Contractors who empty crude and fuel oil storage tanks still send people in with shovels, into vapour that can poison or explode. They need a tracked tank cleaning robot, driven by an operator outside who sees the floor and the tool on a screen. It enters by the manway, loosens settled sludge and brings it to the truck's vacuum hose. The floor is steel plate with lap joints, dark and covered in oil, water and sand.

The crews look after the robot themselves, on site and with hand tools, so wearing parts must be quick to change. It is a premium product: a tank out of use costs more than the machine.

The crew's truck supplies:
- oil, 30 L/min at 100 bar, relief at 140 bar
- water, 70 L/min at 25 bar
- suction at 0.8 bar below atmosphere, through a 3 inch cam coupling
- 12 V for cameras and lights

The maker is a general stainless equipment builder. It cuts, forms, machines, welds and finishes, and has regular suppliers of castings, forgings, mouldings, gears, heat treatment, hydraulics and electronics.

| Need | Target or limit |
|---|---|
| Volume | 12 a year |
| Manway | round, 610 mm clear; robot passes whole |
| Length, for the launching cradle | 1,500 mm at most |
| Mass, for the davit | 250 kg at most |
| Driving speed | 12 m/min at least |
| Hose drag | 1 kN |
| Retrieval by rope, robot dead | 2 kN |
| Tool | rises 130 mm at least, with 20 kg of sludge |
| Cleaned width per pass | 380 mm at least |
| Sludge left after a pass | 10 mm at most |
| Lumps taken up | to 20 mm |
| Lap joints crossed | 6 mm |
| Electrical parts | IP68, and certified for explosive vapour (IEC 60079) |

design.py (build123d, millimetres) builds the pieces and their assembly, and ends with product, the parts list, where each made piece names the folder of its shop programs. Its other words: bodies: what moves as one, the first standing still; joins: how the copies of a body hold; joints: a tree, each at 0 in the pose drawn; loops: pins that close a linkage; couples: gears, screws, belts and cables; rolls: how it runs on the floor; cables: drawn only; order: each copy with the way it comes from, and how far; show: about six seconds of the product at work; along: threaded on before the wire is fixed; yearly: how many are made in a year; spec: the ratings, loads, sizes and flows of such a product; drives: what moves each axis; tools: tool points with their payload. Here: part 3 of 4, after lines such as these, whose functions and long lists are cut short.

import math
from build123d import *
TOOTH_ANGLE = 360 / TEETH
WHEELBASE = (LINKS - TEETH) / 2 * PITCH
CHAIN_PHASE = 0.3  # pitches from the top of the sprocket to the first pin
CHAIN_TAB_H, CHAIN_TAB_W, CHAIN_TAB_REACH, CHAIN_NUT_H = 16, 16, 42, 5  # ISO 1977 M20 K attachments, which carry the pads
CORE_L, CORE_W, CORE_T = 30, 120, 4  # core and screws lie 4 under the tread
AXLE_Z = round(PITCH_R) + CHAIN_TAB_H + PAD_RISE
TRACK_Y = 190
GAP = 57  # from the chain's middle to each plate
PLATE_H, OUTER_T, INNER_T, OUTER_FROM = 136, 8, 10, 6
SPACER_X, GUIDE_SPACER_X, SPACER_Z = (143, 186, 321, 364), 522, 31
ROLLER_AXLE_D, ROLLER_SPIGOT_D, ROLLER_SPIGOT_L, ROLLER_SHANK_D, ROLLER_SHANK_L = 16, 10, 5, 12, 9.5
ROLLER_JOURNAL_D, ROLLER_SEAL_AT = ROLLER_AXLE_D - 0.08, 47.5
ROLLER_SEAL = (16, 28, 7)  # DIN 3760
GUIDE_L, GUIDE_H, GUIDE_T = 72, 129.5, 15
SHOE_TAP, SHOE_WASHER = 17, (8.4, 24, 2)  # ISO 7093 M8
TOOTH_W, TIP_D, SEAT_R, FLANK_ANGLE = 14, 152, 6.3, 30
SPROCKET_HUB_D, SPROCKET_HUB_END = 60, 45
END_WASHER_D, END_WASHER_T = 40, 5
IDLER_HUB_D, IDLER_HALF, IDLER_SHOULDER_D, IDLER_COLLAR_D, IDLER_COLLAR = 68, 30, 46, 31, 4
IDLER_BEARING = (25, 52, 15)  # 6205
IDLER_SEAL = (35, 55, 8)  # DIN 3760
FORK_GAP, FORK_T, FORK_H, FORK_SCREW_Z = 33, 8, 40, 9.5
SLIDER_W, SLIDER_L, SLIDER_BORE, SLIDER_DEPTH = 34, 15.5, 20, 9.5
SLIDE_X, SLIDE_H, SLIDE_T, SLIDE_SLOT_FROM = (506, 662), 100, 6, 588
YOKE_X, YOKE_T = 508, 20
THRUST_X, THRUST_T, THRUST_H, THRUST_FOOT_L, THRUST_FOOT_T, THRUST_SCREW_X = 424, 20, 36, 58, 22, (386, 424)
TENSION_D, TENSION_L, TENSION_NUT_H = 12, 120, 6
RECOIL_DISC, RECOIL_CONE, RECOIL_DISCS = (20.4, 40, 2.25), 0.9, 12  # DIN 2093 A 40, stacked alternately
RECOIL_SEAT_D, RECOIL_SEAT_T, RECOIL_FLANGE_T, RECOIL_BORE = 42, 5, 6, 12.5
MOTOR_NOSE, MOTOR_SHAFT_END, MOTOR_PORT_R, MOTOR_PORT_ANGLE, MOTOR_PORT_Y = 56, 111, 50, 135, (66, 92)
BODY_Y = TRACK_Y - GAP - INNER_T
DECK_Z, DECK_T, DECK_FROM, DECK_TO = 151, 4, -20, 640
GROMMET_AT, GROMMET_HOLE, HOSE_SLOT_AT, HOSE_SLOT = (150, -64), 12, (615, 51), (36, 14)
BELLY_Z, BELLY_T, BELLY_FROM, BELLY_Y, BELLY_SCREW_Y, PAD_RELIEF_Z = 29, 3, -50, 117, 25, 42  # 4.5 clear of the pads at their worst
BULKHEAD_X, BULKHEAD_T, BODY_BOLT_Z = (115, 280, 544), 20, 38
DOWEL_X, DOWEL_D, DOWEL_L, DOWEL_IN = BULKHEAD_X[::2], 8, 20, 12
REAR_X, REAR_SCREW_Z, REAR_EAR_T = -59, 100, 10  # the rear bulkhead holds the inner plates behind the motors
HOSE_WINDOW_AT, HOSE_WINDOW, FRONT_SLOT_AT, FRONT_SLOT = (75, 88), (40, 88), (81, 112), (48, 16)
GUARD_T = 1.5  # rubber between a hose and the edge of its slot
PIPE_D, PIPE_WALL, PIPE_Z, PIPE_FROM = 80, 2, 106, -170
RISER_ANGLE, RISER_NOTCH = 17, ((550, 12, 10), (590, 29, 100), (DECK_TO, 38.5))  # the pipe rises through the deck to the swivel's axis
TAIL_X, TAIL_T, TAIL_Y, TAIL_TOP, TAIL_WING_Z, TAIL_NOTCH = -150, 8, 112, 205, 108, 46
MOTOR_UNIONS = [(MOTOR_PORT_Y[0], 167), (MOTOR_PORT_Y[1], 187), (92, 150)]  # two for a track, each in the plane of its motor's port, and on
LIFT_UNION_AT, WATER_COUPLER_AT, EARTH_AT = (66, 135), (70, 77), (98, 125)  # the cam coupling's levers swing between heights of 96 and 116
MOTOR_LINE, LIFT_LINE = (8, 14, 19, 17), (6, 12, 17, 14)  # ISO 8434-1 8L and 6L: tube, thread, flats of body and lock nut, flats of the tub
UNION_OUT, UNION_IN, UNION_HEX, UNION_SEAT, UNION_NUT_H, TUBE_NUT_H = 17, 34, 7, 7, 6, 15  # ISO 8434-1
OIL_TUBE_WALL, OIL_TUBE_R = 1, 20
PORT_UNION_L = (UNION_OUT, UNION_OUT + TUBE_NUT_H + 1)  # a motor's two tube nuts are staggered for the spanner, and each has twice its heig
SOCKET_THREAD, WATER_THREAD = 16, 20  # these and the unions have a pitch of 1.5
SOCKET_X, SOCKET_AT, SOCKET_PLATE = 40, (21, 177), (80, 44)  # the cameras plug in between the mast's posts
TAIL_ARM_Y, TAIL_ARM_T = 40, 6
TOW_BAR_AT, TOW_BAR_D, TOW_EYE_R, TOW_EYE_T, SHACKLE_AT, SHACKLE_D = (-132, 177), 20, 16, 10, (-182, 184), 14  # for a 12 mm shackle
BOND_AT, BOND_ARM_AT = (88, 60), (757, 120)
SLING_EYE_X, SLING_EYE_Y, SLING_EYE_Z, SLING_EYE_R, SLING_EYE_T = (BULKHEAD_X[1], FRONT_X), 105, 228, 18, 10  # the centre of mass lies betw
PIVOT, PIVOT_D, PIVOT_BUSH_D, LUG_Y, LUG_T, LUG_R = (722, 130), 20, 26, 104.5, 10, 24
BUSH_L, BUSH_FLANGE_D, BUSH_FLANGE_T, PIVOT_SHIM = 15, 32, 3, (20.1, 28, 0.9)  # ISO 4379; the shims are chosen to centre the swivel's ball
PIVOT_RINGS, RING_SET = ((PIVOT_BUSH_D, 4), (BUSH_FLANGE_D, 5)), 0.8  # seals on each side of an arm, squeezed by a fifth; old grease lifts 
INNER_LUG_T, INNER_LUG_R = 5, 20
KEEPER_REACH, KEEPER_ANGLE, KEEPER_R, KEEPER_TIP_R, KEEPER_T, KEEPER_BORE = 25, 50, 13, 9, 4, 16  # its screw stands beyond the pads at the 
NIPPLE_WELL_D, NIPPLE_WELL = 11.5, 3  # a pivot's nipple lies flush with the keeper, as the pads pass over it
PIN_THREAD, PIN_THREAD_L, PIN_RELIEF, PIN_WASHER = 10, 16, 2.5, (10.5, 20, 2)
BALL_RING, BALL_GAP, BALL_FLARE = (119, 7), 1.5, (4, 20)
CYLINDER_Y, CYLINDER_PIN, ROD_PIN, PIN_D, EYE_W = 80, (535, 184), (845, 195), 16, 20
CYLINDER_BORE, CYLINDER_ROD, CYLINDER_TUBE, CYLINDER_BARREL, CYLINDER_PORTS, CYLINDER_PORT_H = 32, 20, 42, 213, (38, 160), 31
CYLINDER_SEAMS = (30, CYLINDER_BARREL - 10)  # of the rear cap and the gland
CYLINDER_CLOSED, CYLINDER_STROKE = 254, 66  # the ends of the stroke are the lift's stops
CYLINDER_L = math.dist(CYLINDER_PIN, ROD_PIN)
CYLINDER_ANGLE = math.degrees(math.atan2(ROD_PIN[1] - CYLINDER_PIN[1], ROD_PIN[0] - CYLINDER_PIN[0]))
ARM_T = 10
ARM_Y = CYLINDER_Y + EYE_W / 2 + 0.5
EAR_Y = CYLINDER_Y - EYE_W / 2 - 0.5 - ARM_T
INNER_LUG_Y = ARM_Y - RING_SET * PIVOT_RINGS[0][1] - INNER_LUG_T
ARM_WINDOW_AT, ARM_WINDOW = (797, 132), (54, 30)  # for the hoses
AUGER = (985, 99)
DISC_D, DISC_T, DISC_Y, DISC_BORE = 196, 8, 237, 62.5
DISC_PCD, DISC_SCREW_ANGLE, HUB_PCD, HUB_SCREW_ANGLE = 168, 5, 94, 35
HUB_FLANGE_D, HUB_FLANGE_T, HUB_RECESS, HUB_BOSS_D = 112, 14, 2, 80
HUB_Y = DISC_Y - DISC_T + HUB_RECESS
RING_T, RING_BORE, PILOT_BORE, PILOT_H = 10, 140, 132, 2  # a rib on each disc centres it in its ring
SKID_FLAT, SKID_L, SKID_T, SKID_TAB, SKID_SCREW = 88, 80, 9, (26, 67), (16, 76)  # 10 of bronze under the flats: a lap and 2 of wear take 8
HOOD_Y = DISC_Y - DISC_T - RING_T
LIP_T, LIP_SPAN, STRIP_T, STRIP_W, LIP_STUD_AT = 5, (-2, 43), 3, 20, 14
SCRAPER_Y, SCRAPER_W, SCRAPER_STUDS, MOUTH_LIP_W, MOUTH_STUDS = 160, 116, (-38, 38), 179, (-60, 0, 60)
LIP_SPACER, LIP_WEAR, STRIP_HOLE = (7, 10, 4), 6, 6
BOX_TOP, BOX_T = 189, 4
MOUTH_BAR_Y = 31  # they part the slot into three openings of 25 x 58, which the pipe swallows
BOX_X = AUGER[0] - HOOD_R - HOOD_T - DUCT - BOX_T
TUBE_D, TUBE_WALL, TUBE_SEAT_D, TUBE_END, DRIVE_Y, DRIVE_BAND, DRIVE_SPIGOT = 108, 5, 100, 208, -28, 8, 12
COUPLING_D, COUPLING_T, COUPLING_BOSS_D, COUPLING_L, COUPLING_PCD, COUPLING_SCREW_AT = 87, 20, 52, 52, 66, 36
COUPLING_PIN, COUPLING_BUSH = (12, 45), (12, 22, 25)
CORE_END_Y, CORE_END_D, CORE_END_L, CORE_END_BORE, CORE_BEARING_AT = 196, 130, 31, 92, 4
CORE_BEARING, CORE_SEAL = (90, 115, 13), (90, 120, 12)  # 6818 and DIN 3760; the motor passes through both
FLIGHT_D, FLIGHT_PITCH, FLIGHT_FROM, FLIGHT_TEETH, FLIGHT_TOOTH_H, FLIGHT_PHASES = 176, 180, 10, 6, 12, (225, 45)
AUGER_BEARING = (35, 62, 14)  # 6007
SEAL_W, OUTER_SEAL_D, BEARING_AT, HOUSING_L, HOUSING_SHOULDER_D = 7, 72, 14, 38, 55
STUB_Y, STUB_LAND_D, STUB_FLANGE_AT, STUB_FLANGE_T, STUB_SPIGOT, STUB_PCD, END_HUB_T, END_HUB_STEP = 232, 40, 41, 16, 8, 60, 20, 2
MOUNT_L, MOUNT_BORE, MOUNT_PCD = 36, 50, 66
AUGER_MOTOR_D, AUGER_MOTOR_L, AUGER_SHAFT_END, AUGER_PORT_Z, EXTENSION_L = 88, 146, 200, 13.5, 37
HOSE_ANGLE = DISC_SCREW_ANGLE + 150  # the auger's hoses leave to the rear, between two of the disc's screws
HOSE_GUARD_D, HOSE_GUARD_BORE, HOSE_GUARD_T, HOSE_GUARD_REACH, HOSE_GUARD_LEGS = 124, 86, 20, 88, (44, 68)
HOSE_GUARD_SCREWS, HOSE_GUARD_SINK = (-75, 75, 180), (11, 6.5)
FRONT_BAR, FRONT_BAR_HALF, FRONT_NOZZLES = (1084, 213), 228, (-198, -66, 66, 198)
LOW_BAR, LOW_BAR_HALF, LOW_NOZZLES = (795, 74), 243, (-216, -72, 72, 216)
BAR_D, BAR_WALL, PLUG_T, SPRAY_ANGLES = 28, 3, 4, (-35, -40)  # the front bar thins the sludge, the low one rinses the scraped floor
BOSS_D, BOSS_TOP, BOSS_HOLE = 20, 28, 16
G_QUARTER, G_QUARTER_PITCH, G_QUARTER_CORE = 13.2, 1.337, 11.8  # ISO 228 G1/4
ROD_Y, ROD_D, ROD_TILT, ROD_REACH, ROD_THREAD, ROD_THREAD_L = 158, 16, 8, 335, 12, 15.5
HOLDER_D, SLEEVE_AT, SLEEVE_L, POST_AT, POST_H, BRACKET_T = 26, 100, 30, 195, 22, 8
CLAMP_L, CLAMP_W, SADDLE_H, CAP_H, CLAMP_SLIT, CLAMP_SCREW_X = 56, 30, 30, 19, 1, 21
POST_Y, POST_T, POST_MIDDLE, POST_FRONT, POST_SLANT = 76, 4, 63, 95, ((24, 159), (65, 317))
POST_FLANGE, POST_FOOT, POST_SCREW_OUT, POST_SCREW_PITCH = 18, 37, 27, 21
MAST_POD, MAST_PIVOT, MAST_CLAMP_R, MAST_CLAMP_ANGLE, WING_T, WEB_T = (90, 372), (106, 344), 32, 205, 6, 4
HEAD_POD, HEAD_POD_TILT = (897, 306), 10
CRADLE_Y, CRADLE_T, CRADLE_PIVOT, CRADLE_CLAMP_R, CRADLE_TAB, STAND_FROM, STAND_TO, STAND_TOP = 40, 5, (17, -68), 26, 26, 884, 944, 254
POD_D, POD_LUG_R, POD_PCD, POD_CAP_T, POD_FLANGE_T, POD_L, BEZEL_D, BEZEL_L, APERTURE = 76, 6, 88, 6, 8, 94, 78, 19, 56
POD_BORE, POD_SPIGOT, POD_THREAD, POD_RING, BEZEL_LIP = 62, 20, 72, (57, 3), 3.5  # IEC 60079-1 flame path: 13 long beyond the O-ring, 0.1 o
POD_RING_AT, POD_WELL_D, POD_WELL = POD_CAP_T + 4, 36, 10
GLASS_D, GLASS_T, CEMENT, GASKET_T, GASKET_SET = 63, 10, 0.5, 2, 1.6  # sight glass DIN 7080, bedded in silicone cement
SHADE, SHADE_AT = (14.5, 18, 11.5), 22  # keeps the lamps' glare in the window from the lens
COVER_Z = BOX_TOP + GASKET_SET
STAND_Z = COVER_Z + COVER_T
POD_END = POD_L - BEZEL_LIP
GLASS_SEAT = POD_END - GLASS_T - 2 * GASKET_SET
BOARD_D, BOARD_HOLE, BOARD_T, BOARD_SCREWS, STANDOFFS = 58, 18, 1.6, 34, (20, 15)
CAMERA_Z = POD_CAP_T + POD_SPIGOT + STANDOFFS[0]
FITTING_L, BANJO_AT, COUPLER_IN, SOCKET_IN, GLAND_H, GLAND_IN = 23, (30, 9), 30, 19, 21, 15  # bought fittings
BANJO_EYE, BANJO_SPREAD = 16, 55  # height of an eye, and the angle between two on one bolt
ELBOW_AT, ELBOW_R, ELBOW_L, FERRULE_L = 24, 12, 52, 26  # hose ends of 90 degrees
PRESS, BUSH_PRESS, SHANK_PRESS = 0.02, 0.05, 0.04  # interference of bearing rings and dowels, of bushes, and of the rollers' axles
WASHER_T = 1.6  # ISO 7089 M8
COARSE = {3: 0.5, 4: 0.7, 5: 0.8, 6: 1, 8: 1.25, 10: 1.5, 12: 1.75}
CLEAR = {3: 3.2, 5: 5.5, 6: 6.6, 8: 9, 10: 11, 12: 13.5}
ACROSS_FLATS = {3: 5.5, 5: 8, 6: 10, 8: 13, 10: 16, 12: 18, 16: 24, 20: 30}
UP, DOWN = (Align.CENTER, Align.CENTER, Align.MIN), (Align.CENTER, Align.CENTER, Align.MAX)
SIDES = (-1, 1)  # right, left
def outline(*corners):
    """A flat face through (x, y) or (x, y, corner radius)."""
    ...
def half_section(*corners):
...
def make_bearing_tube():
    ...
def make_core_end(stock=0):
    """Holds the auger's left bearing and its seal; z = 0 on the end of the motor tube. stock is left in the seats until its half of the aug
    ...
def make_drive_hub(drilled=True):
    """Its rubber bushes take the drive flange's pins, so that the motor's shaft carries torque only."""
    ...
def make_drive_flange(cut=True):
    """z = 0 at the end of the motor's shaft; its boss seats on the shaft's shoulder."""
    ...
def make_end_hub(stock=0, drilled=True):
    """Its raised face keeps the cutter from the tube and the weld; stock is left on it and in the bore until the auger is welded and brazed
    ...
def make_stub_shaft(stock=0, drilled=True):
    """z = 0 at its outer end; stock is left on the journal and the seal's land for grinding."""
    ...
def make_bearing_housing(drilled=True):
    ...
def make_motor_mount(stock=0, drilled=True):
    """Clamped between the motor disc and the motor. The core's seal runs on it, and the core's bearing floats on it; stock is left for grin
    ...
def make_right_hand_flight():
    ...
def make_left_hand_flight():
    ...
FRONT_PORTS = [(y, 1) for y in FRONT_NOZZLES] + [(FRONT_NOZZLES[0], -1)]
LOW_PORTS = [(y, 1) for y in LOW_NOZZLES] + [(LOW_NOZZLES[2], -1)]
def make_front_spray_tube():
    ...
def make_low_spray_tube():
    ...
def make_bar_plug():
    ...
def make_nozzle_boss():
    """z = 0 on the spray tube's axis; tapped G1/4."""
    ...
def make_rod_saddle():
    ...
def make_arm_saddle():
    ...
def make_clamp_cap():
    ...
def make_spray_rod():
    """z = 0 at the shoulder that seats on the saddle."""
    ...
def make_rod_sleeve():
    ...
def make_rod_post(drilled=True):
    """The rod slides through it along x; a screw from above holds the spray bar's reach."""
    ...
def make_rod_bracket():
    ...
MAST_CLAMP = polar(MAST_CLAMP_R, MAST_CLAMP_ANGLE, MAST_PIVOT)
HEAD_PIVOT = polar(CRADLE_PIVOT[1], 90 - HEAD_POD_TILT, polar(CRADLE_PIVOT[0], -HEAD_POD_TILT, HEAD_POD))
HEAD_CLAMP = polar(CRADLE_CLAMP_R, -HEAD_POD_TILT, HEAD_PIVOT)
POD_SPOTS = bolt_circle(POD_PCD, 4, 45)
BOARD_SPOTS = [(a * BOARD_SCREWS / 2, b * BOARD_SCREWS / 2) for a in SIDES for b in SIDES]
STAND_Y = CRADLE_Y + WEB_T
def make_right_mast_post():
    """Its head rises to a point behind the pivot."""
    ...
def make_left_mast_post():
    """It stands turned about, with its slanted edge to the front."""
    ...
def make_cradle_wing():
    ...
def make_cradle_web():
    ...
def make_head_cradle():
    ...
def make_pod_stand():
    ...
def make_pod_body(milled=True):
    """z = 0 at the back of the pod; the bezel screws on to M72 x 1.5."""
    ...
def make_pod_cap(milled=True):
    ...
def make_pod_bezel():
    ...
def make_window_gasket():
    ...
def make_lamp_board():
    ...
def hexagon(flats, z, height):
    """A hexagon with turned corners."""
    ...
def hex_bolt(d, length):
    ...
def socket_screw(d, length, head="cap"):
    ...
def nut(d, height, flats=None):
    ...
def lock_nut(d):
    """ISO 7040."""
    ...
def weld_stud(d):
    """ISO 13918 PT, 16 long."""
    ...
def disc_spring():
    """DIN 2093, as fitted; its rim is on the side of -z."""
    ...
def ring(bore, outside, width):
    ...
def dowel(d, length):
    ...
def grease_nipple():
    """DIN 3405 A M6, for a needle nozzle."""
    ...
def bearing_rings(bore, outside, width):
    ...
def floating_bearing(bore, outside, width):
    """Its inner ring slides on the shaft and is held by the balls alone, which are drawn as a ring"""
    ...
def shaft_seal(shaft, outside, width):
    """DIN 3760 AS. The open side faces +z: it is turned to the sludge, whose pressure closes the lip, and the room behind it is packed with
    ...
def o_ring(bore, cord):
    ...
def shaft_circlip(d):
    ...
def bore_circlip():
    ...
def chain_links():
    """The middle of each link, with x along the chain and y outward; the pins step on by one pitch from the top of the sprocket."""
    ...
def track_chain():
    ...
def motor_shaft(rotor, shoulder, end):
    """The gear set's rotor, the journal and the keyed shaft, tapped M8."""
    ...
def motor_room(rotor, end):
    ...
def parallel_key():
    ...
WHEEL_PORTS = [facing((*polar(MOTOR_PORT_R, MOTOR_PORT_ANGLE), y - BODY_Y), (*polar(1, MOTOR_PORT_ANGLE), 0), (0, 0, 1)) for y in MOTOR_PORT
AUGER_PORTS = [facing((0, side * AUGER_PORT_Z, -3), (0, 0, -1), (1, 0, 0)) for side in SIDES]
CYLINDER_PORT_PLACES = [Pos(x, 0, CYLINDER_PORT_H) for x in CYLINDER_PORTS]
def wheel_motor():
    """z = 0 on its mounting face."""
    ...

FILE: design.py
def auger_motor():
    """z = 0 on its back, which has the ports and the mounting holes."""
    pilot, out = MOUNT_BORE / 2 - 0.02, AUGER_MOTOR_D / 2
    with BuildPart() as case:
        revolve(half_section((0, -3), (pilot, -3, 0.5), (pilot, 0), (out, 0, 1), (out, AUGER_MOTOR_L - 8, 3), (30, AUGER_MOTOR_L - 8), (30, AUGER_MOTOR_L, 1), (0, AUGER_MOTOR_L)), Axis.Z)
        with Locations(*MOUNT_SPOTS):
            Cylinder(4, 16, align=UP, mode=Mode.SUBTRACT)
        with Locations(*AUGER_PORTS):
            Cylinder(G_QUARTER / 2, 12, align=DOWN, mode=Mode.SUBTRACT)
        revolve(motor_room(30, AUGER_MOTOR_L), Axis.Z, mode=Mode.SUBTRACT)
    return case.part


def cylinder_eye(x, way):
    with BuildPart() as eye:
        with BuildSketch(Plane.XZ):
            with Locations((x, 0)):
                Circle(PIN_D)
            with Locations((x + way * 10, 0)):
                Rectangle(20, 1.6 * PIN_D)
            with Locations((x, 0)):
                Circle(PIN_D / 2 + 0.05, mode=Mode.SUBTRACT)
        extrude(amount=EYE_W / 2, both=True)
    return eye.part


def cylinder_barrel():
    front, tube, stop = CYLINDER_BARREL, CYLINDER_TUBE / 2, 60 + CYLINDER_STROKE
    with BuildPart() as barrel:
        seams = [corner for x in CYLINDER_SEAMS for corner in ((x, tube), (x, tube - 1), (x + 1.5, tube - 1), (x + 1.5, tube))]
        revolve(outline((20, 0), (20, tube - 2), (22, tube), *seams, (front - 2, tube), (front, tube - 2), (front, 0)), Axis.X)
        with Locations(*CYLINDER_PORT_PLACES):
            Cylinder(G_QUARTER / 2 + 4, 16, align=DOWN)
            Cylinder(G_QUARTER / 2, 12, align=DOWN, mode=Mode.SUBTRACT)
        revolve(outline((34, 0), (34, CYLINDER_BORE / 2), (stop, CYLINDER_BORE / 2), (stop, CYLINDER_ROD / 2 + 0.05), (front, CYLINDER_ROD / 2 + 0.05), (front, 0)), Axis.X, mode=Mode.SUBTRACT)
        add(cylinder_eye(0, 1))
    return barrel.part


def cylinder_rod():
    piston, rod, end = CYLINDER_BORE / 2 - 0.05, CYLINDER_ROD / 2, CYLINDER_CLOSED - 18
    with BuildPart() as part:
        revolve(outline((34, 0), (34, piston), (60, piston), (60, rod), (end, rod), (end, 0)), Axis.X)
        add(cylinder_eye(CYLINDER_CLOSED, -1))
    return part.part


def fitting(flats, hex_h, thread, thread_l, nose, nose_l, bore, tail=0):
    """A hexagon on z = 0 with its thread below, a round nose above, and perhaps a ferrule beyond the thread."""
    with BuildPart() as part:
        add(hexagon(flats, 0, hex_h))
        Cylinder(thread / 2, thread_l, align=DOWN)
        revolve(half_section((0, 1), (nose / 2, 1), (nose / 2, nose_l, 1), (0, nose_l)), Axis.Z)
        if tail:
            Cylinder(thread / 2 - 1, tail, align=DOWN)
        if bore:
            Hole(bore / 2)
    return part.part


def union(size, stud=False, nose=UNION_OUT):
    """ISO 8434-1, with its hexagon on z = 0: a bulkhead union, or one with a G1/4 stud. Its cones are drawn as plain seats"""
    tube, d, flats = size[:3]
    with BuildPart() as part:
        add(fitting(flats, UNION_HEX, *((G_QUARTER, 10) if stud else (d, UNION_IN)), d, nose, tube - 2 * OIL_TUBE_WALL))
        with Locations((0, 0, nose), *[(0, 0, -UNION_IN)] * (not stud)):
            Cylinder(tube / 2, 2 * UNION_SEAT, mode=Mode.SUBTRACT)
    return part.part


def tube_nut(size):
    """z = 0 at the end of its union. It is drawn as one with its cutting ring"""
    tube, d, flats = *size[:2], size[3]
    with BuildPart() as part:
        add(hexagon(flats, -UNION_SEAT, TUBE_NUT_H))
        Cylinder(d / 2, UNION_SEAT, align=DOWN, mode=Mode.SUBTRACT)
        Hole(tube / 2)
    return part.part


ELBOW_TAIL = facing((ELBOW_L, 0, ELBOW_AT), (1, 0, 0))


def hose_elbow(size):
    """Swivel nut, bend and crimped ferrule; z = 0 at the end of its union."""
    r = size[0] / 2
    with BuildPart() as part:
        with BuildLine(Plane.XZ):
            FilletPolyline((0, 0), (0, ELBOW_AT), (ELBOW_L, ELBOW_AT), radius=ELBOW_R)
        with BuildSketch():
            Circle(r + 0.25)
            Circle(r - OIL_TUBE_WALL, mode=Mode.SUBTRACT)
        sweep()
        add(tube_nut(size))
        with Locations(ELBOW_TAIL * Pos(0, 0, -FERRULE_L)):
            add(ring(2 * r, 3.5 * r, FERRULE_L))
    return part.part


def port_extension():
    with BuildPart() as part:
        Cylinder(G_QUARTER / 2, 10, align=DOWN)
        Cylinder(9, EXTENSION_L, align=UP)
        add(hexagon(19, EXTENSION_L - 14, 14))
        with Locations((0, 0, EXTENSION_L)):
            Hole(G_QUARTER / 2, 12)
        Hole(3)
    return part.part


def banjo_tail(eye):
    """The mouth of the tail of a banjo's first or second eye."""
    return Rot(0, 0, eye * BANJO_SPREAD) * facing((BANJO_AT[0], 0, BANJO_AT[1] + eye * BANJO_EYE), (1, 0, 0))


def banjo(bore, eyes=1):
    top = eyes * BANJO_EYE
    with BuildPart() as part:
        revolve(half_section((0, -10), (G_QUARTER / 2, -10), (G_QUARTER / 2, 0), (10, 0, 1), (10, top, 1), (0, top)), Axis.Z)
        add(hexagon(17, top, 5))
        with Locations(*[banjo_tail(eye) for eye in range(eyes)]):
            Cylinder(6, BANJO_AT[0], align=DOWN)
            Cylinder(bore / 2, BANJO_AT[0], align=DOWN, mode=Mode.SUBTRACT)
        with Locations((0, 0, top - 3)):
            Cylinder(3.5, top + 7, align=DOWN, mode=Mode.SUBTRACT)
    return part.part


def cam_coupling():
    """The male half of a 3 inch cam coupling, EN 14420-7, with a socket to weld."""
    bore, seat, deep = PIPE_D / 2 - PIPE_WALL, PIPE_D / 2 + 0.2, TAIL_X - TAIL_T - PIPE_FROM
    with BuildPart() as part:
        revolve(half_section((seat, 0), (49, 0, 1), (49, 10, 1), (45.75, 10), (45.75, 54, 2), (bore, 54), (bore, deep), (seat, deep)), Axis.Z)
        with Locations((0, 0, 30)):
            Torus(51.25, 9.5, mode=Mode.SUBTRACT)
    return part.part


def flanged_bush():
    """z = 0 under its flange; the grease groove lies in the middle of the arm."""
    bore, out, flange, end, groove = PIVOT_D / 2, (PIVOT_BUSH_D + BUSH_PRESS) / 2, BUSH_FLANGE_D / 2, BUSH_FLANGE_T - BUSH_L, -ARM_T / 2
    with BuildPart() as bush:
        revolve(half_section((bore, end, 0.6), (out, end, 0.3), (out, 0), (flange, 0), (flange, BUSH_FLANGE_T, 0.6), (bore, BUSH_FLANGE_T, 0.6), (bore, groove + 1), (bore + 0.8, groove), (bore, groove - 1)), Axis.Z)
    return bush.part


def grommet():
    hole = GROMMET_HOLE / 2
    with BuildPart() as part:
        revolve(half_section((4, 2), (8, 2, 1), (8, 0), (hole, 0), (hole, -DECK_T), (7, -DECK_T), (hole - 1, -DECK_T - 3), (4, -DECK_T - 3)), Axis.Z)
    return part.part


def edge_guard(slot, t):
    """Head, liner and barb of an oval grommet in a plate of thickness t, whose face is z = 0."""
    with BuildPart() as guard:
        for z, height, rim in ((0, 2, GUARD_T + 2), (-t, t, GUARD_T), (-t - 2, 2, GUARD_T + 1)):
            with BuildSketch(Plane.XY.offset(z)):
                SlotOverall(*guarded(slot, rim))
                SlotOverall(*slot, mode=Mode.SUBTRACT)
            extrude(amount=height)
    return guard.part


def ring_terminal():
    with BuildPart() as lug:
        with BuildSketch():
            Circle(5)
            Rectangle(11, 6, align=(Align.MIN, Align.CENTER))
            Circle(3.2, mode=Mode.SUBTRACT)
        extrude(amount=1.7)
        with Locations(facing((10, 0, 2.75), (1, 0, 0))):
            Cylinder(2.7, 8, align=UP)
    return lug.part


def standoff(length):
    flats, undercut = ACROSS_FLATS[3], 1.5 * COARSE[3]
    with BuildPart() as part:
        Cylinder(0.59 * flats, length, align=UP)
        chamfer(part.edges().filter_by(GeomType.CIRCLE), 0.08 * flats)
        with BuildSketch():
            RegularPolygon(flats / 2, 6, major_radius=False, rotation=30)
        extrude(amount=length, mode=Mode.INTERSECT)
        with Locations((0, 0, length)):
            Cylinder(1.5, 6, align=DOWN, mode=Mode.SUBTRACT)
        Cylinder(1.5 - 0.65 * COARSE[3], undercut, align=DOWN)
        with Locations((0, 0, -undercut)):
            Cylinder(1.5, 6 - undercut, align=DOWN)
        chamfer(part.edges().group_by(Axis.Z)[0], 0.6 * COARSE[3])
    return part.part


def camera():
    with BuildPart() as module:
        with BuildSketch():
            RectangleRounded(42, 42, 3)
            with Locations(*BOARD_SPOTS):
                Circle(CLEAR[3] / 2, mode=Mode.SUBTRACT)
        extrude(amount=BOARD_T)
        Box(17, 17, 9, align=UP)
        revolve(half_section((0, 9), (6, 9), (6, 22), (7.5, 22), (7.5, 29, 0.5), (5, 29), (0, 28)), Axis.Z)
        Box(12, 6, 6, align=DOWN)  # its socket
    return module.part


# ================================================================ places
FLIP = Rot(180, 0, 0)
X, Y, Z = Vector(1, 0, 0), Vector(0, 1, 0), Vector(0, 0, 1)


def upright(y, at=(0, 0)):
    """For a plate that stands along the robot: its x forward, its y up, its thickness from y to the right."""
    return facing((at[0], y, at[1]), -Y, X)


def both_sides(y, t, at=(0, 0)):
    return [upright(-y, at), upright(y + t, at)]


def crosswise(x, z=0):
    """For what stands across the robot: its x to the left, its y up, its z forward."""
    return facing((x, 0, z), X, Y)


def outward(side, y, at):
    return facing((at[0], side * y, at[1]), side * Y, X)


TRACKS = [outward(side, TRACK_Y, (0, AXLE_Z)) for side in SIDES]
CHAINS = [upright(side * TRACK_Y, (0, AXLE_Z)) for side in SIDES]

PADS = [chain * link * facing((0, CHAIN_TAB_H, 0), Y, X) for chain in CHAINS for link in chain_links()]
SPROCKETS = [track * Rot(0, 0, -side * (90 - CHAIN_PHASE * TOOTH_ANGLE)) for side, track in zip(SIDES, TRACKS)]
IDLERS = [track * Pos(WHEELBASE, 0) for track in TRACKS]
IDLER_WHEELS = [idler * Rot(0, 0, -side * (90 - (CHAIN_PHASE + 2.5) * TOOTH_ANGLE)) for side, idler in zip(SIDES, IDLERS)]
IDLER_ENDS = [idler * end for idler in IDLERS for end in (FLIP, Pos())]
MOTORS = [track * Pos(0, 0, -GAP - INNER_T) * Rot(0, 0, 45 + 45 * side) for side, track in zip(SIDES, TRACKS)]
MOTOR_SHAFTS = [sprocket * Pos(0, 0, -GAP - INNER_T) for sprocket in SPROCKETS]
ROLLERS = [track * Pos(x, z) for track in TRACKS for x, z in ROLLER_SPOTS]
ROLLER_SEALS = [roller * end * Pos(0, 0, ROLLER_SEAL_AT) for roller in ROLLERS for end in (FLIP, Pos())]
TENSIONERS = [track * facing((0, 0, 0), X, Y) for track in TRACKS]
RECOIL_STACKS = [place * Pos(0, 0, STACK_X + (k + 0.5) * DISC_FITTED) * Rot(180 * (k % 2), 0, 0) for place in TENSIONERS for k in range(RECOIL_DISCS)]
SHOE_STUDS = [outward(side, TRACK_Y, (x, AXLE_Z + z)) for side in SIDES for x, z in SHOE_SPOTS]
REVERSED = [(k // 2 + k) % 2 == 1 for k in range(len(SPACER_SPOTS))]
UNIONS, LIFT_UNIONS, WATER_COUPLERS = [[facing((TAIL_X - TAIL_T, y, z), -X, Y) for y, z in spots] for spots, d in TAIL_PORTS]
UNION_INSIDE = Pos(0, 0, -UNION_IN) * FLIP
AUGER_ELBOWS = [place * UNION_INSIDE * Rot(0, 0, -90) for place in UNIONS[2::3]]
LIFT_ELBOWS = [place * UNION_INSIDE * Rot(0, 0, -90 - 12 * side) for side, place in zip(SIDES, LIFT_UNIONS)]
SOCKETS = [facing((SOCKET_X, y, z), -X, Y) for y, z in paired(SOCKET_AT)]
CYLINDERS = [Pos(CYLINDER_PIN[0], side * CYLINDER_Y, CYLINDER_PIN[1]) * Rot(0, -CYLINDER_ANGLE, 0) for side in SIDES]
DOUBLE_BANJOS = [barrel * port * Rot(0, 0, turn) for barrel, port, turn in zip(CYLINDERS, CYLINDER_PORT_PLACES, (45, -160))]  # right rear, left front
BANJOS = [barrel * port * Rot(0, 0, turn) for barrel, port, turn in zip(CYLINDERS, CYLINDER_PORT_PLACES[::-1], (160 - BANJO_SPREAD, -45 - BANJO_SPREAD))]  # right front, left rear
CYLINDER_PINS = [outward(side, EAR_Y, at) * FLIP for at in (CYLINDER_PIN, ROD_PIN) for side in SIDES]  # drawn out inward, clear of the tracks
PIVOT_PINS = [outward(side, LUG_Y + LUG_T, PIVOT) * Rot(0, 0, -side * KEEPER_ANGLE) for side in SIDES]
HOOD = upright(0, AUGER)
SCRAPERS = [Pos(0, side * SCRAPER_Y) * HOOD * Location(SKIRT) for side in SIDES]
MOUTH = Pos(-MOUTH_SHIFT, 0) * HOOD * Location(SKIRT)
LIP_STUDS = [place * Pos(LIP_STUD_AT, y) for place, studs in zip((*SCRAPERS, MOUTH), (SCRAPER_STUDS, SCRAPER_STUDS, MOUTH_STUDS)) for y in studs]
ROTOR = outward(1, 0, AUGER)
RINGS = [outward(side, DISC_Y - DISC_T, AUGER) * Rot(0, 0, 0 if side < 0 else -2 * DISC_SCREW_ANGLE) for side in SIDES]
SKIDS = [outward(side, DISC_Y, AUGER) * Rot(0, 0, 90 + 90 * side) for side in SIDES]
HOUSING = RINGS[0] * Pos(0, 0, HUB_RECESS) * FLIP * Rot(0, 0, -2 * HUB_SCREW_ANGLE)
MOTOR_DISC = outward(1, DISC_Y - DISC_T, AUGER) * Rot(0, 0, -HOSE_ANGLE)
MOUNT = MOTOR_DISC * Pos(0, 0, HUB_RECESS) * FLIP
STUB = outward(-1, STUB_Y, AUGER) * FLIP
AUGER_MOTOR = MOUNT * Pos(0, 0, MOUNT_L)
AUGER_BANJOS = [AUGER_MOTOR * port * Pos(0, 0, EXTENSION_L) for port in AUGER_PORTS]
AUGER_SHAFT = ROTOR * Pos(0, 0, HUB_Y - MOUNT_L) * FLIP
DRIVE_FLANGE = AUGER_SHAFT * Pos(0, 0, AUGER_SHAFT_END) * FLIP
DRIVE_HUB, CORE_END = ROTOR * Pos(0, 0, DRIVE_Y), ROTOR * Pos(0, 0, CORE_END_Y)
FLIGHTS = [[ROTOR * Pos(0, 0, side * (FLIGHT_FROM + k * FLIGHT_PITCH / 2)) * Rot(0, 0, phase + 180 * k) for k in range(2)] for side, phase in zip(SIDES, FLIGHT_PHASES)]
BARS = [outward(1, 0, at) * Rot(0, 0, -angle) for at, angle in zip((FRONT_BAR, LOW_BAR), SPRAY_ANGLES)]
BOSSES = [bar * facing((0, 0, y), way * X, Z) for bar, ports in zip(BARS, (FRONT_PORTS, LOW_PORTS)) for y, way in ports]
PLUGS = [bar * end * Pos(0, 0, half - PLUG_T) for bar, half in zip(BARS, (FRONT_BAR_HALF, LOW_BAR_HALF)) for end in (FLIP, Pos())]
SADDLES = [upright(side * ROD_Y, FRONT_BAR) * Rot(0, 0, 90 - ROD_TILT) for side in SIDES] + [upright(side * (ARM_Y + CLAMP_W / 2), LOW_BAR) for side in SIDES]
RODS = [place * facing((0, SADDLE_H, 0), Y, X) for place in SADDLES[:2]]
ROD_POSTS = [rod * Pos(0, 0, POST_AT - SADDLE_H) * facing((0, 0, 0), X, Z) for rod in RODS]
MAST_POSTS = [upright(-POST_Y), facing((2 * POST_MIDDLE, POST_Y, 0), Y, -X)]
PODS = [crosswise(*MAST_POD), Pos(HEAD_POD[0], 0, HEAD_POD[1]) * Rot(0, HEAD_POD_TILT, 0) * crosswise(0)]
MAST_BOLTS = [outward(side, POST_Y + POST_T + WASHER_T, at) for side in SIDES for at in (MAST_PIVOT, MAST_CLAMP)]
HEAD_BOLTS = [outward(side, STAND_Y + WASHER_T, at) for side in SIDES for at in (HEAD_PIVOT, HEAD_CLAMP)]
AIM_NUTS = [bolt * Pos(0, 0, -grip - 2 * WASHER_T) * FLIP for bolts, grip in ((MAST_BOLTS, POST_T + WING_T), (HEAD_BOLTS, WEB_T + CRADLE_T)) for bolt in bolts]
BONDS = [facing((DECK_TO + BULKHEAD_T, *BOND_AT), X, -Y), facing((BOND_ARM_AT[0], ARM_Y + ARM_T, BOND_ARM_AT[1]), Y, -Z)]
EARTH = facing((TAIL_X, *EARTH_AT), X, Y)
PORT_UNIONS = [motor * port for motor in MOTORS for port in WHEEL_PORTS]
TUBE_NUTS = [end for tail, port, nose in zip(UNIONS[:2] + UNIONS[3:5], PORT_UNIONS, 2 * PORT_UNION_L) for end in (tail * UNION_INSIDE, port * Pos(0, 0, nose))]
WATER_ENDS = [BOSSES[k] * Pos(0, 0, BOSS_TOP) for k in (4, 9)]

if __name__ == "__main__":
    pad, pad_core, chain, inner_plate, outer_plate = make_pad(), make_pad_core(), track_chain(), make_inner_plate(), make_outer_plate()
    frame_spacer, guide_spacer, chain_guide, track_roller, roller_axle = make_frame_spacer(), make_guide_spacer(), make_chain_guide(), make_track_roller(), make_roller_axle()
    sprocket, end_washer, idler, idler_axle, seal_sleeve = make_sprocket(), make_end_washer(), make_idler(), make_idler_axle(), make_seal_sleeve()
    fork_arm, yoke, thrust_block, bulkhead, tail_arm, slider, slide_plate = make_fork_arm(), make_yoke(), make_thrust_block(), make_bulkhead(), make_tail_arm(), make_slider(), make_slide_plate()
    pivot_lug, cylinder_lug, pivot_pin, cylinder_pin, lift_arm, cylinder_ear = make_pivot_lug(), make_cylinder_lug(), make_pivot_pin(), make_cylinder_pin(), make_lift_arm(), make_cylinder_ear()
    end_ring, scraper_lip, scraper_strip, right_hand_flight, left_hand_flight = make_end_ring(), make_scraper_lip(), make_lip_strip(), make_right_hand_flight(), make_left_hand_flight()
    bar_plug, nozzle_boss, rod_saddle, arm_saddle, clamp_cap = make_bar_plug(), make_nozzle_boss(), make_rod_saddle(), make_arm_saddle(), make_clamp_cap()
    spray_rod, rod_sleeve, rod_post, rod_bracket, cradle_wing = make_spray_rod(), make_rod_sleeve(), make_rod_post(), make_rod_bracket(), make_cradle_wing()
    pod_body, pod_cap, pod_bezel, window_gasket, lamp_board = make_pod_body(), make_pod_cap(), make_pod_bezel(), make_window_gasket(), make_lamp_board()
    track_motor, track_shaft, key = wheel_motor(), motor_shaft(-60, GAP + INNER_T - TOOTH_W / 2, MOTOR_SHAFT_END), parallel_key()
    idler_inner, idler_outer, auger_inner, auger_outer, core_inner, core_outer = *bearing_rings(*IDLER_BEARING), *bearing_rings(*AUGER_BEARING), *floating_bearing(*CORE_BEARING)
    idler_seal, roller_seal, nipple, track_dowel, coupling_pin = shaft_seal(*IDLER_SEAL), shaft_seal(ROLLER_JOURNAL_D, *ROLLER_SEAL[1:]), grease_nipple(), dowel(DOWEL_D, DOWEL_L), dowel(*COUPLING_PIN)
    barrel, piston_rod, bush, shim, terminal, coupling_bush = cylinder_barrel(), cylinder_rod(), flanged_bush(), ring(*PIVOT_SHIM), ring_terminal(), ring(*COUPLING_BUSH)
    banjo_end, double_banjo, auger_banjo, extension = banjo(5), banjo(5, 2), banjo(6), port_extension()
    water_end, nozzle, gland = fitting(17, 7, G_QUARTER, 10, 16, FITTING_L, 8), fitting(16, 6, G_QUARTER, 10, 12, 10, 2), fitting(20, 13, 16, GLAND_IN, 17, GLAND_H, 7.2)
    motor_union, lift_union, oil_nut, auger_elbow, lift_elbow = union(MOTOR_LINE), union(LIFT_LINE), tube_nut(MOTOR_LINE), hose_elbow(MOTOR_LINE), hose_elbow(LIFT_LINE)
    port_union, long_port_union = [union(MOTOR_LINE, stud=True, nose=nose) for nose in PORT_UNION_L]
    short_oil_tube, long_oil_tube, inner_lug, pin_keeper, mouth_bar = make_short_oil_tube(), make_long_oil_tube(), make_inner_lug(), make_pin_keeper(), make_mouth_bar()
    chain_shoe, shoe_stud, shoe_washer, recoil_sleeve, recoil_seat = make_chain_shoe(), make_shoe_stud(), ring(*SHOE_WASHER), make_recoil_sleeve(), make_recoil_seat()
    water_plug, socket = fitting(27, 6, WATER_THREAD, 20, 16, 28, 10, COUPLER_IN), fitting(19, 3, SOCKET_THREAD, SOCKET_IN, 16, 6, 0)
    panel_nut, water_nut = [nut(d, d / 2) for d in (SOCKET_THREAD, WATER_THREAD)]
    union_nut, lift_nut = [nut(size[1], UNION_NUT_H, size[2]) for size in (MOTOR_LINE, LIFT_LINE)]
    inner_pivot_ring, outer_pivot_ring = [o_ring(*size) for size in PIVOT_RINGS]
    m10, m8, m8_short, m8_long, m8_cap, m8_nut, m8_washer = hex_bolt(10, 25), hex_bolt(8, 20), hex_bolt(8, 16), hex_bolt(8, 25), socket_screw(8, 20), lock_nut(8), ring(8.4, 16, WASHER_T)
    m10_long, m10_cap, slider_screw, m6_cap = hex_bolt(10, 30), socket_screw(10, 30), socket_screw(8, 20, "countersunk"), socket_screw(6, 20)
    pad_screw, m6_short, disc_screw, clamp_screw, mount_screw, m6_button = socket_screw(6, 14, "countersunk"), socket_screw(6, 10), socket_screw(6, 16), socket_screw(6, 30), socket_screw(8, 55), socket_screw(6, 12, "button")
    post_screw, pod_screw, board_screw = socket_screw(6, 12), socket_screw(5, 18), socket_screw(3, 6, "button")
    tension_screw, tension_nut, recoil_spring = hex_bolt(TENSION_D, TENSION_L), nut(TENSION_D, TENSION_NUT_H), disc_spring()
    pin_washer, pin_nut, pod_ring, glass, camera_module = ring(*PIN_WASHER), lock_nut(PIN_THREAD), o_ring(*POD_RING), ring(0, GLASS_D, GLASS_T), camera()
    long_standoff, short_standoff, lens_shade = standoff(STANDOFFS[0]), standoff(STANDOFFS[1]), ring(*SHADE)
    nut_plate, lip_spacer, lip_stud, lip_nut, cover_stud, cover_nut = make_nut_plate(), make_lip_spacer(), weld_stud(5), lock_nut(5), weld_stud(6), lock_nut(6)
    deck_guard, front_guard, arm_guard = edge_guard(HOSE_SLOT, DECK_T), edge_guard(FRONT_SLOT, BULKHEAD_T), edge_guard(ARM_WINDOW, ARM_T)
    sling_eye, skid = make_sling_eye(), make_skid()

    assembly = Compound(children=[
        Pos(0, 0, DECK_Z - DECK_T) * make_deck(),  # Deck-1
        *[Pos(POST_MIDDLE, side * (POST_Y + POST_SCREW_OUT), DECK_Z - 2 * DECK_T) * nut_plate for side in SIDES],  # Nut plate
        *[crosswise(x - BULKHEAD_T / 2) * bulkhead for x in BULKHEAD_X],  # Bulkhead
        *[outward(side, BODY_Y - DOWEL_IN, (x, AXLE_Z)) * track_dowel for side in SIDES for x in DOWEL_X],  # Track dowel
        crosswise(DECK_TO) * make_front_bulkhead(),  # Front bulkhead-1
        crosswise(REAR_X - BULKHEAD_T / 2) * make_rear_bulkhead(),  # Rear bulkhead-1
        crosswise(PIPE_FROM, PIPE_Z) * make_suction_pipe(),  # Suction pipe-1
        crosswise(RISER_X, PIPE_Z) * Rot(-RISER_ANGLE, 0, 0) * make_suction_riser(),  # Suction riser-1
        crosswise(DECK_TO + BULKHEAD_T, PIVOT[1]) * make_swivel_socket(),  # Swivel socket-1
        crosswise(DECK_TO + BULKHEAD_T, PIVOT[1]) * make_swivel_seat(),  # Swivel seat-1
        crosswise(*PIVOT) * o_ring(*BALL_RING),  # Swivel O-ring-1
        crosswise(TAIL_X - TAIL_T) * make_tail_plate(),  # Tail plate-1
        *[place * tail_arm for place in both_sides(TAIL_ARM_Y, TAIL_ARM_T)],  # Tail arm
        upright(0, TOW_BAR_AT) * make_tow_bar(),  # Tow bar-1
        upright(TOW_EYE_T / 2) * make_tow_eye(),  # Tow eye-1
        crosswise(SOCKET_X) * make_socket_plate(),  # Socket plate-1
        facing((TAIL_X - TAIL_T, 0, PIPE_Z), -X, Y) * cam_coupling(),  # Cam coupling-1
        *[place * pivot_lug for place in both_sides(LUG_Y, LUG_T, PIVOT)],  # Pivot lug
        *[place * inner_lug for place in both_sides(INNER_LUG_Y, INNER_LUG_T, PIVOT)],  # Inner lug
        *[place * cylinder_lug for y in (EAR_Y, ARM_Y) for place in both_sides(y, ARM_T, CYLINDER_PIN)],  # Cylinder lug
        *[place * sling_eye for x in SLING_EYE_X for place in both_sides(SLING_EYE_Y, SLING_EYE_T, (x, 0))],  # Sling eye
        Pos(0, 0, BELLY_Z - BELLY_T) * make_belly_plate(),  # Belly plate-1
        *[Pos(x, y, BELLY_Z - BELLY_T) * FLIP * m6_button for x, y in BELLY_SPOTS],  # Belly screw
        *[place * motor_union for place in UNIONS],  # Bulkhead union
        *[place * lift_union for place in LIFT_UNIONS],  # Lift union
        *[place * water_plug for place in WATER_COUPLERS],  # Water plug
        *[place * socket for place in SOCKETS],  # Camera socket
        *[place * Pos(0, 0, -DECK_T) * FLIP * panel_nut for place in SOCKETS],  # Panel nut
        *[place * Pos(0, 0, -TAIL_T) * FLIP * union_nut for place in UNIONS],  # Union nut
        *[place * Pos(0, 0, -TAIL_T) * FLIP * lift_nut for place in LIFT_UNIONS],  # Lift nut
        *[place * Pos(0, 0, -TAIL_T) * FLIP * water_nut for place in WATER_COUPLERS],  # Water nut
        EARTH * m8,  # Earth stud-1
        EARTH * Pos(0, 0, -TAIL_T) * FLIP * m8_nut,  # Earth nut-1
        Pos(*GROMMET_AT, DECK_Z) * grommet(),  # Grommet-1
        *[Pos(HOSE_SLOT_AT[0], side * HOSE_SLOT_AT[1], DECK_Z) * deck_guard for side in SIDES],  # Deck grommet
        *[facing((DECK_TO, side * FRONT_SLOT_AT[0], FRONT_SLOT_AT[1]), -X, Z) * front_guard for side in SIDES],  # Front grommet

        *[place * inner_plate for place in both_sides(BODY_Y, INNER_T, (0, AXLE_Z))],  # Inner plate
        *[track * Pos(0, 0, GAP) * outer_plate for track in TRACKS],  # Outer plate
        *[track * Pos(0, 0, z) * slide_plate for track in TRACKS for z in (-GAP, GAP - SLIDE_T)],  # Slide plate
        *[track * Pos(spot) * Rot(180 * turned, 0, 0) * frame_spacer for track in TRACKS for spot, turned in zip(SPACER_SPOTS, REVERSED)],  # Frame spacer
        *[track * Pos(spot) * guide_spacer for track in TRACKS for spot in GUIDE_SPACER_SPOTS],  # Guide spacer
        *[track * Pos(*spot, GAP + OUTER_T) * m10 for track in TRACKS for spot in SPACER_SPOTS],  # Outer bolt
        *[track * Pos(*spot, -GAP - INNER_T) * FLIP * m10 for track in TRACKS for spot in SPACER_SPOTS + THRUST_SPOTS],  # Inner bolt
        *[track * end * Pos(*spot, GAP + t) * m10_long for track in TRACKS for end, t in ((FLIP, INNER_T), (Pos(), OUTER_T)) for spot in GUIDE_SPACER_SPOTS],  # Guide bolt
        *[track * Pos(*spot, -GAP) * m10 for track in TRACKS for spot in BODY_BOLT_SPOTS],  # Body bolt
        *[track * Pos(*spot, SLIDE_T - GAP) * m10_cap for track in TRACKS for spot in SLIDE_BOLT_SPOTS],  # Slide bolt
        *[outward(side, BODY_Y - REAR_EAR_T, (REAR_X, REAR_SCREW_Z)) * FLIP * m8_cap for side in SIDES],  # Rear screw
        *[track * Pos(*spot, -GAP) * m10 for track in TRACKS for spot in MOTOR_SPOTS],  # Motor bolt
        *[track * Pos((a + b) / 2, 0, -GUIDE_T / 2) * chain_guide for track in TRACKS for a, b in (SPACER_X[:2], SPACER_X[2:])],  # Chain guide
        *[place * Pos(GUIDE_SPACER_X, 0, -GUIDE_T / 2) * chain_shoe for place in CHAINS],  # Chain shoe
        *[place * shoe_stud for place in SHOE_STUDS],  # Shoe stud
        *[place * Pos(0, 0, GUIDE_T / 2) * shoe_washer for place in SHOE_STUDS],  # Shoe washer
        *[place * Pos(0, 0, GUIDE_T / 2 + SHOE_WASHER[2]) * m8_short for place in SHOE_STUDS],  # Shoe bolt
        *[place * Pos(0, 0, -GAP - INNER_T) * FLIP * m10 for place in SHOE_STUDS],  # Stud bolt
        *[place * track_roller for place in ROLLERS],  # Track roller
        *[place * roller_axle for place in ROLLERS],  # Roller axle
        *[place * roller_seal for place in ROLLER_SEALS],  # Roller seal
        *[place * Pos(0, 0, GAP + ROLLER_SPIGOT_L) * nipple for place in ROLLERS],  # Grease nipple
        *[place * track_motor for place in MOTORS],  # Track motor
        *[place * track_shaft for place in MOTOR_SHAFTS],  # Track motor shaft
        *[place * key for place in [shaft * Pos(0, 0, MOTOR_SHAFT_END) for shaft in MOTOR_SHAFTS] + [AUGER_SHAFT * Pos(0, 0, AUGER_SHAFT_END)]],  # Key
        *[place * sprocket for place in SPROCKETS],  # Sprocket
        *[place * Pos(0, 0, SPROCKET_HUB_END) * end_washer for place in SPROCKETS],  # End washer
        *[place * Pos(0, 0, SPROCKET_HUB_END + END_WASHER_T) * m8 for place in SPROCKETS],  # End bolt
        *[place * idler for place in IDLER_WHEELS],  # Idler
        *[place * idler_axle for place in IDLERS],  # Idler axle
        *[end * Pos(0, 0, IDLER_COLLAR) * idler_inner for end in IDLER_ENDS],  # Idler bearing inner
        *[end * Pos(0, 0, IDLER_COLLAR) * idler_outer for end in IDLER_ENDS],  # Idler bearing outer
        *[end * Pos(0, 0, IDLER_HALF - IDLER_SEAL[2]) * idler_seal for end in IDLER_ENDS],  # Idler seal
        *[end * Pos(0, 0, IDLER_COLLAR + IDLER_BEARING[2]) * seal_sleeve for end in IDLER_ENDS],  # Seal sleeve
        *[end * Pos(0, 0, FORK_GAP) * fork_arm for end in IDLER_ENDS],  # Fork arm
        *[end * Pos(*spot, FORK_GAP + FORK_T) * m8_cap for end in IDLER_ENDS for spot in FORK_SPOTS],  # Fork screw
        *[end * Pos(0, 0, FORK_GAP + FORK_T) * slider for end in IDLER_ENDS],  # Slider
        *[end * Pos(0, 0, FORK_GAP + FORK_T + SLIDER_L) * slider_screw for end in IDLER_ENDS],  # Slider screw
        *[track * Pos(YOKE_X, 0) * yoke for track in TRACKS],  # Yoke
        *[track * facing((THRUST_X, THRUST_H / 2, -GAP), -Y, X) * thrust_block for track in TRACKS],  # Thrust block
        *[place * Pos(0, 0, THRUST_X - THRUST_T / 2) * FLIP * tension_screw for place in TENSIONERS],  # Tension screw

        *[place * Pos(0, 0, STACK_X - RECOIL_SEAT_T) * recoil_seat for place in TENSIONERS],  # Recoil seat
        *[place * recoil_spring for place in RECOIL_STACKS],  # Disc spring
        *[place * Pos(0, 0, COLLAR_X) * recoil_sleeve for place in TENSIONERS],  # Recoil sleeve
        *[place * Pos(0, 0, COLLAR_X + RECOIL_FLANGE_T + k * TENSION_NUT_H) * tension_nut for place in TENSIONERS for k in range(2)],  # Tension nut
        *[place * chain for place in CHAINS],  # Chain
        *[place * pad_core for place in PADS],  # Pad core
        *[place * pad for place in PADS],  # Pad
        *[place * Pos(*spot, CORE_T) * pad_screw for place in PADS for spot in PAD_SCREWS],  # Pad screw

        *[place * barrel for place in CYLINDERS],  # Lift cylinder
        *[place * Pos(CYLINDER_L - CYLINDER_CLOSED, 0) * piston_rod for place in CYLINDERS],  # Piston rod
        *[place * banjo_end for place in BANJOS],  # Banjo
        *[place * double_banjo for place in DOUBLE_BANJOS],  # Double banjo
        *[place * cylinder_pin for place in CYLINDER_PINS],  # Cylinder pin
        *[place * Pos(0, 0, -CYLINDER_GRIP) * FLIP * pin_washer for place in CYLINDER_PINS],  # Pin washer
        *[place * Pos(0, 0, -CYLINDER_GRIP - PIN_WASHER[2]) * FLIP * pin_nut for place in CYLINDER_PINS],  # Pin nut
        *[place * pivot_pin for place in PIVOT_PINS],  # Pivot pin
        *[place * pin_keeper for place in PIVOT_PINS],  # Pin keeper
        *[place * Pos(KEEPER_REACH, 0, KEEPER_T) * post_screw for place in PIVOT_PINS],  # Keeper screw
        *[place * Pos(0, 0, KEEPER_T - NIPPLE_WELL) * nipple for place in PIVOT_PINS],  # Grease nipple
        *[outward(side, ARM_Y + ARM_T, PIVOT) * bush for side in SIDES],  # Pivot bush
        *[outward(side, (INNER_LUG_Y + INNER_LUG_T + ARM_Y) / 2, PIVOT) * inner_pivot_ring for side in SIDES],  # Inner pivot O-ring
        *[outward(side, (ARM_Y + ARM_T + LUG_Y) / 2, PIVOT) * outer_pivot_ring for side in SIDES],  # Outer pivot O-ring
        *[outward(side, ARM_Y + ARM_T + BUSH_FLANGE_T + 0.05, PIVOT) * shim for side in SIDES],  # Pivot shim
        *[place * long_port_union for place in PORT_UNIONS[1::2]],  # Long port union
        *[place * port_union for place in PORT_UNIONS[::2]],  # Port union
        *[Pos(OIL_TUBE_X, y, z) * short_oil_tube for y, z in paired(MOTOR_UNIONS[1])],  # Short oil tube
        *[Pos(OIL_TUBE_X, y, z) * long_oil_tube for y, z in paired(MOTOR_UNIONS[0])],  # Long oil tube
        *[place * oil_nut for place in TUBE_NUTS],  # Tube nut
        *[place * auger_elbow for place in AUGER_ELBOWS],  # Auger hose elbow
        *[place * lift_elbow for place in LIFT_ELBOWS],  # Lift hose elbow
        *[place * water_end for place in WATER_ENDS],  # Water hose end
        *[place * terminal for place in BONDS],  # Ring terminal
        *[place * Pos(0, 0, 1.7) * m6_short for place in BONDS],  # Bond screw

        HOOD * make_hood(),  # Hood-1
        *[place * end_ring for place in both_sides(HOOD_Y, RING_T, AUGER)],  # End ring
        *[place * lift_arm for place in both_sides(ARM_Y, ARM_T)],  # Lift arm
        *[place * cylinder_ear for place in both_sides(EAR_Y, ARM_T)],  # Cylinder ear
        crosswise(BOX_X) * make_suction_box(),  # Suction box-1
        *[HOOD * Location(SKIRT) * place * mouth_bar for place in both_sides(MOUTH_BAR_Y - BOX_T / 2, BOX_T)],  # Mouth bar
        Pos(0, 0, COVER_Z - GASKET_T) * make_cover_gasket(),  # Cover gasket-1
        Pos(0, 0, COVER_Z) * make_box_cover(),  # Box cover-1
        *[Pos(*spot, BOX_TOP) * cover_stud for spot in COVER_SPOTS],  # Cover stud
        *[Pos(*spot, STAND_Z) * cover_nut for spot in COVER_SPOTS],  # Cover nut
        crosswise(NECK_FROM, PIVOT[1]) * make_suction_neck(),  # Suction neck-1
        crosswise(*PIVOT) * make_swivel_ball(),  # Swivel ball-1
        *[place * scraper_lip for place in SCRAPERS],  # Scraper lip
        *[place * Pos(0, 0, LIP_SPACER[2]) * scraper_strip for place in SCRAPERS],  # Lip strip
        MOUTH * make_mouth_lip(),  # Mouth lip-1
        MOUTH * Pos(0, 0, LIP_SPACER[2]) * make_mouth_strip(),  # Mouth strip-1
        *[place * lip_stud for place in LIP_STUDS],  # Lip stud
        *[place * lip_spacer for place in LIP_STUDS],  # Lip spacer
        *[place * Pos(0, 0, LIP_SPACER[2] + STRIP_T) * lip_nut for place in LIP_STUDS],  # Lip nut
        *[outward(side, ARM_Y + ARM_T, ARM_WINDOW_AT) * arm_guard for side in SIDES],  # Arm grommet
        RINGS[0] * make_end_disc(),  # End disc-1
        MOTOR_DISC * make_motor_disc(),  # Motor disc-1
        *[place * Pos(*spot, DISC_T) * disc_screw for place in RINGS for spot in DISC_SPOTS],  # Disc screw
        *[place * skid for place in SKIDS],  # Skid
        *[place * Pos(side * SKID_SCREW[0], -SKID_SCREW[1], SKID_T) * disc_screw for place in SKIDS for side in SIDES],  # Skid screw
        *[RINGS[0] * Pos(*spot, DISC_T) * m8_cap for spot in HUB_SPOTS],  # Hub screw
        HOUSING * make_bearing_housing(),  # Bearing housing-1
        HOUSING * Pos(0, 0, BEARING_AT) * auger_inner,  # Auger bearing inner-1
        HOUSING * Pos(0, 0, BEARING_AT) * auger_outer,  # Auger bearing outer-1
        HOUSING * Pos(0, 0, BEARING_AT - 0.05) * FLIP * bore_circlip(),  # Housing circlip-1
        HOUSING * Pos(0, 0, BEARING_AT - 0.05) * FLIP * shaft_circlip(AUGER_BEARING[0]),  # Stub circlip-1
        HOUSING * Pos(0, 0, SEAL_W + 0.5) * FLIP * shaft_seal(AUGER_BEARING[0], OUTER_SEAL_D, SEAL_W),  # Outer auger seal-1
        HOUSING * Pos(0, 0, HOUSING_L - SEAL_W) * shaft_seal(STUB_LAND_D, AUGER_BEARING[1], SEAL_W),  # Inner auger seal-1
        MOUNT * make_motor_mount(),  # Motor mount-1
        *[MOTOR_DISC * Pos(*spot, DISC_T) * mount_screw for spot in MOUNT_SPOTS],  # Mount screw
        AUGER_MOTOR * auger_motor(),  # Auger motor-1
        *[AUGER_MOTOR * port * extension for port in AUGER_PORTS],  # Port extension
        *[place * auger_banjo for place in AUGER_BANJOS],  # Auger banjo
        MOTOR_DISC * Pos(0, 0, DISC_T) * make_hose_guard(),  # Hose guard-1
        *[MOTOR_DISC * Pos(*spot, DISC_T + HOSE_GUARD_T - HOSE_GUARD_SINK[1]) * m6_cap for spot in HOSE_GUARD_SPOTS],  # Guard screw
        AUGER_SHAFT * motor_shaft(30, AUGER_MOTOR_L + 2, AUGER_SHAFT_END),  # Auger motor shaft-1
        DRIVE_FLANGE * make_drive_flange(),  # Drive flange-1
        DRIVE_FLANGE * facing((-COUPLING_BOSS_D / 2, 0, COUPLING_SCREW_AT), -X) * socket_screw(8, 10, "none"),  # Flange screw-1
        *[DRIVE_FLANGE * Pos(*spot, COUPLING_T) * FLIP * coupling_pin for spot in COUPLING_SPOTS],  # Coupling pin
        *[DRIVE_HUB * Pos(*spot, DRIVE_BAND + DRIVE_SPIGOT) * FLIP * coupling_bush for spot in COUPLING_SPOTS],  # Coupling bush
        CORE_END * make_core_end(),  # Core end-1
        CORE_END * Pos(0, 0, CORE_BEARING_AT) * core_inner,  # Core bearing inner-1
        CORE_END * Pos(0, 0, CORE_BEARING_AT) * core_outer,  # Core bearing outer-1
        CORE_END * Pos(0, 0, CORE_END_L - CORE_SEAL[2]) * shaft_seal(*CORE_SEAL),  # Core seal-1
        DRIVE_HUB * make_drive_hub(),  # Drive hub-1
        DRIVE_HUB * Pos(0, 0, DRIVE_BAND) * make_motor_tube(),  # Motor tube-1
        DRIVE_HUB * FLIP * Pos(0, 0, DRIVE_BAND) * make_bearing_tube(),  # Bearing tube-1
        ROTOR * Pos(0, 0, -END_HUB_Y) * make_end_hub(),  # End hub-1
        STUB * make_stub_shaft(),  # Stub shaft-1
        *[STUB * Pos(*spot, STUB_FLANGE_AT + 8.5) * FLIP * m8_cap for spot in STUB_SPOTS],  # Stub screw
        *[place * left_hand_flight for place in FLIGHTS[0]],  # Left-hand flight
        *[place * right_hand_flight for place in FLIGHTS[1]],  # Right-hand flight

        BARS[0] * make_front_spray_tube(),  # Front spray tube-1
        BARS[1] * make_low_spray_tube(),  # Low spray tube-1
        *[place * bar_plug for place in PLUGS],  # Bar plug
        *[place * nozzle_boss for place in BOSSES],  # Nozzle boss
        *[place * Pos(0, 0, BOSS_TOP) * nozzle for place in BOSSES[:4]],  # Nozzle
        *[place * Pos(0, 0, BOSS_TOP) * nozzle for place in BOSSES[5:9]],  # Wide nozzle
        *[place * rod_saddle for place in SADDLES[:2]],  # Rod saddle
        *[place * arm_saddle for place in SADDLES[2:]],  # Arm saddle
        *[place * FLIP * clamp_cap for place in SADDLES],  # Clamp cap
        *[place * facing((side * CLAMP_SCREW_X, -CAP_H, 0), -Y, X) * clamp_screw for place in SADDLES for side in SIDES],  # Clamp screw
        *[place * spray_rod for place in RODS],  # Spray rod
        *[place * Pos(0, 0, SLEEVE_AT - SADDLE_H) * rod_sleeve for place in RODS],  # Rod sleeve
        *[place * rod_post for place in ROD_POSTS],  # Rod post
        *[place * Pos(0, 0, ROD_D / 2 + 16) * m8_short for place in ROD_POSTS],  # Rod screw
        *[place * rod_bracket for place in both_sides(ROD_Y - BRACKET_T / 2, BRACKET_T)],  # Rod bracket

        MAST_POSTS[0] * make_right_mast_post(),  # Right mast post-1
        MAST_POSTS[1] * make_left_mast_post(),  # Left mast post-1
        *[Pos(x, y, DECK_Z + POST_T) * post_screw for x, y in POST_SCREW_SPOTS],  # Post screw
        *[place * cradle_wing for place in both_sides(POST_Y - WING_T, WING_T)],  # Cradle wing
        PODS[0] * Pos(0, 0, -WEB_T) * make_cradle_web(),  # Cradle web-1
        PODS[1] * Pos(0, 0, -CRADLE_T) * make_head_cradle(),  # Head cradle-1
        Pos(0, 0, STAND_Z) * make_pod_stand(),  # Pod stand-1
        *[place * m8_long for place in MAST_BOLTS + HEAD_BOLTS],  # Aim bolt
        *[place * FLIP * m8_washer for place in MAST_BOLTS + HEAD_BOLTS + AIM_NUTS],  # Aim washer
        *[place * m8_nut for place in AIM_NUTS],  # Aim nut
        *[pod * pod_body for pod in PODS],  # Pod body
        *[pod * pod_cap for pod in PODS],  # Pod cap
        *[pod * pod_bezel for pod in PODS],  # Pod bezel
        *[pod * Pos(0, 0, POD_RING_AT) * pod_ring for pod in PODS],  # Pod O-ring
        *[pod * Pos(0, 0, z) * window_gasket for pod in PODS for z in (GLASS_SEAT + GASKET_SET - GASKET_T, POD_END - GASKET_SET)],  # Window gasket
        *[pod * Pos(0, 0, GLASS_SEAT + GASKET_SET) * glass for pod in PODS],  # Window
        *[pod * Pos(*spot, -t) * FLIP * pod_screw for pod, t in zip(PODS, (WEB_T, CRADLE_T)) for spot in POD_SPOTS],  # Pod screw
        *[pod * FLIP * gland for pod in PODS],  # Cable gland
        *[pod * Pos(*spot, POD_CAP_T + POD_SPIGOT) * long_standoff for pod in PODS for spot in BOARD_SPOTS],  # Long standoff
        *[pod * Pos(0, 0, CAMERA_Z) * camera_module for pod in PODS],  # Camera
        *[pod * Pos(*spot, CAMERA_Z + BOARD_T) * short_standoff for pod in PODS for spot in BOARD_SPOTS],  # Short standoff
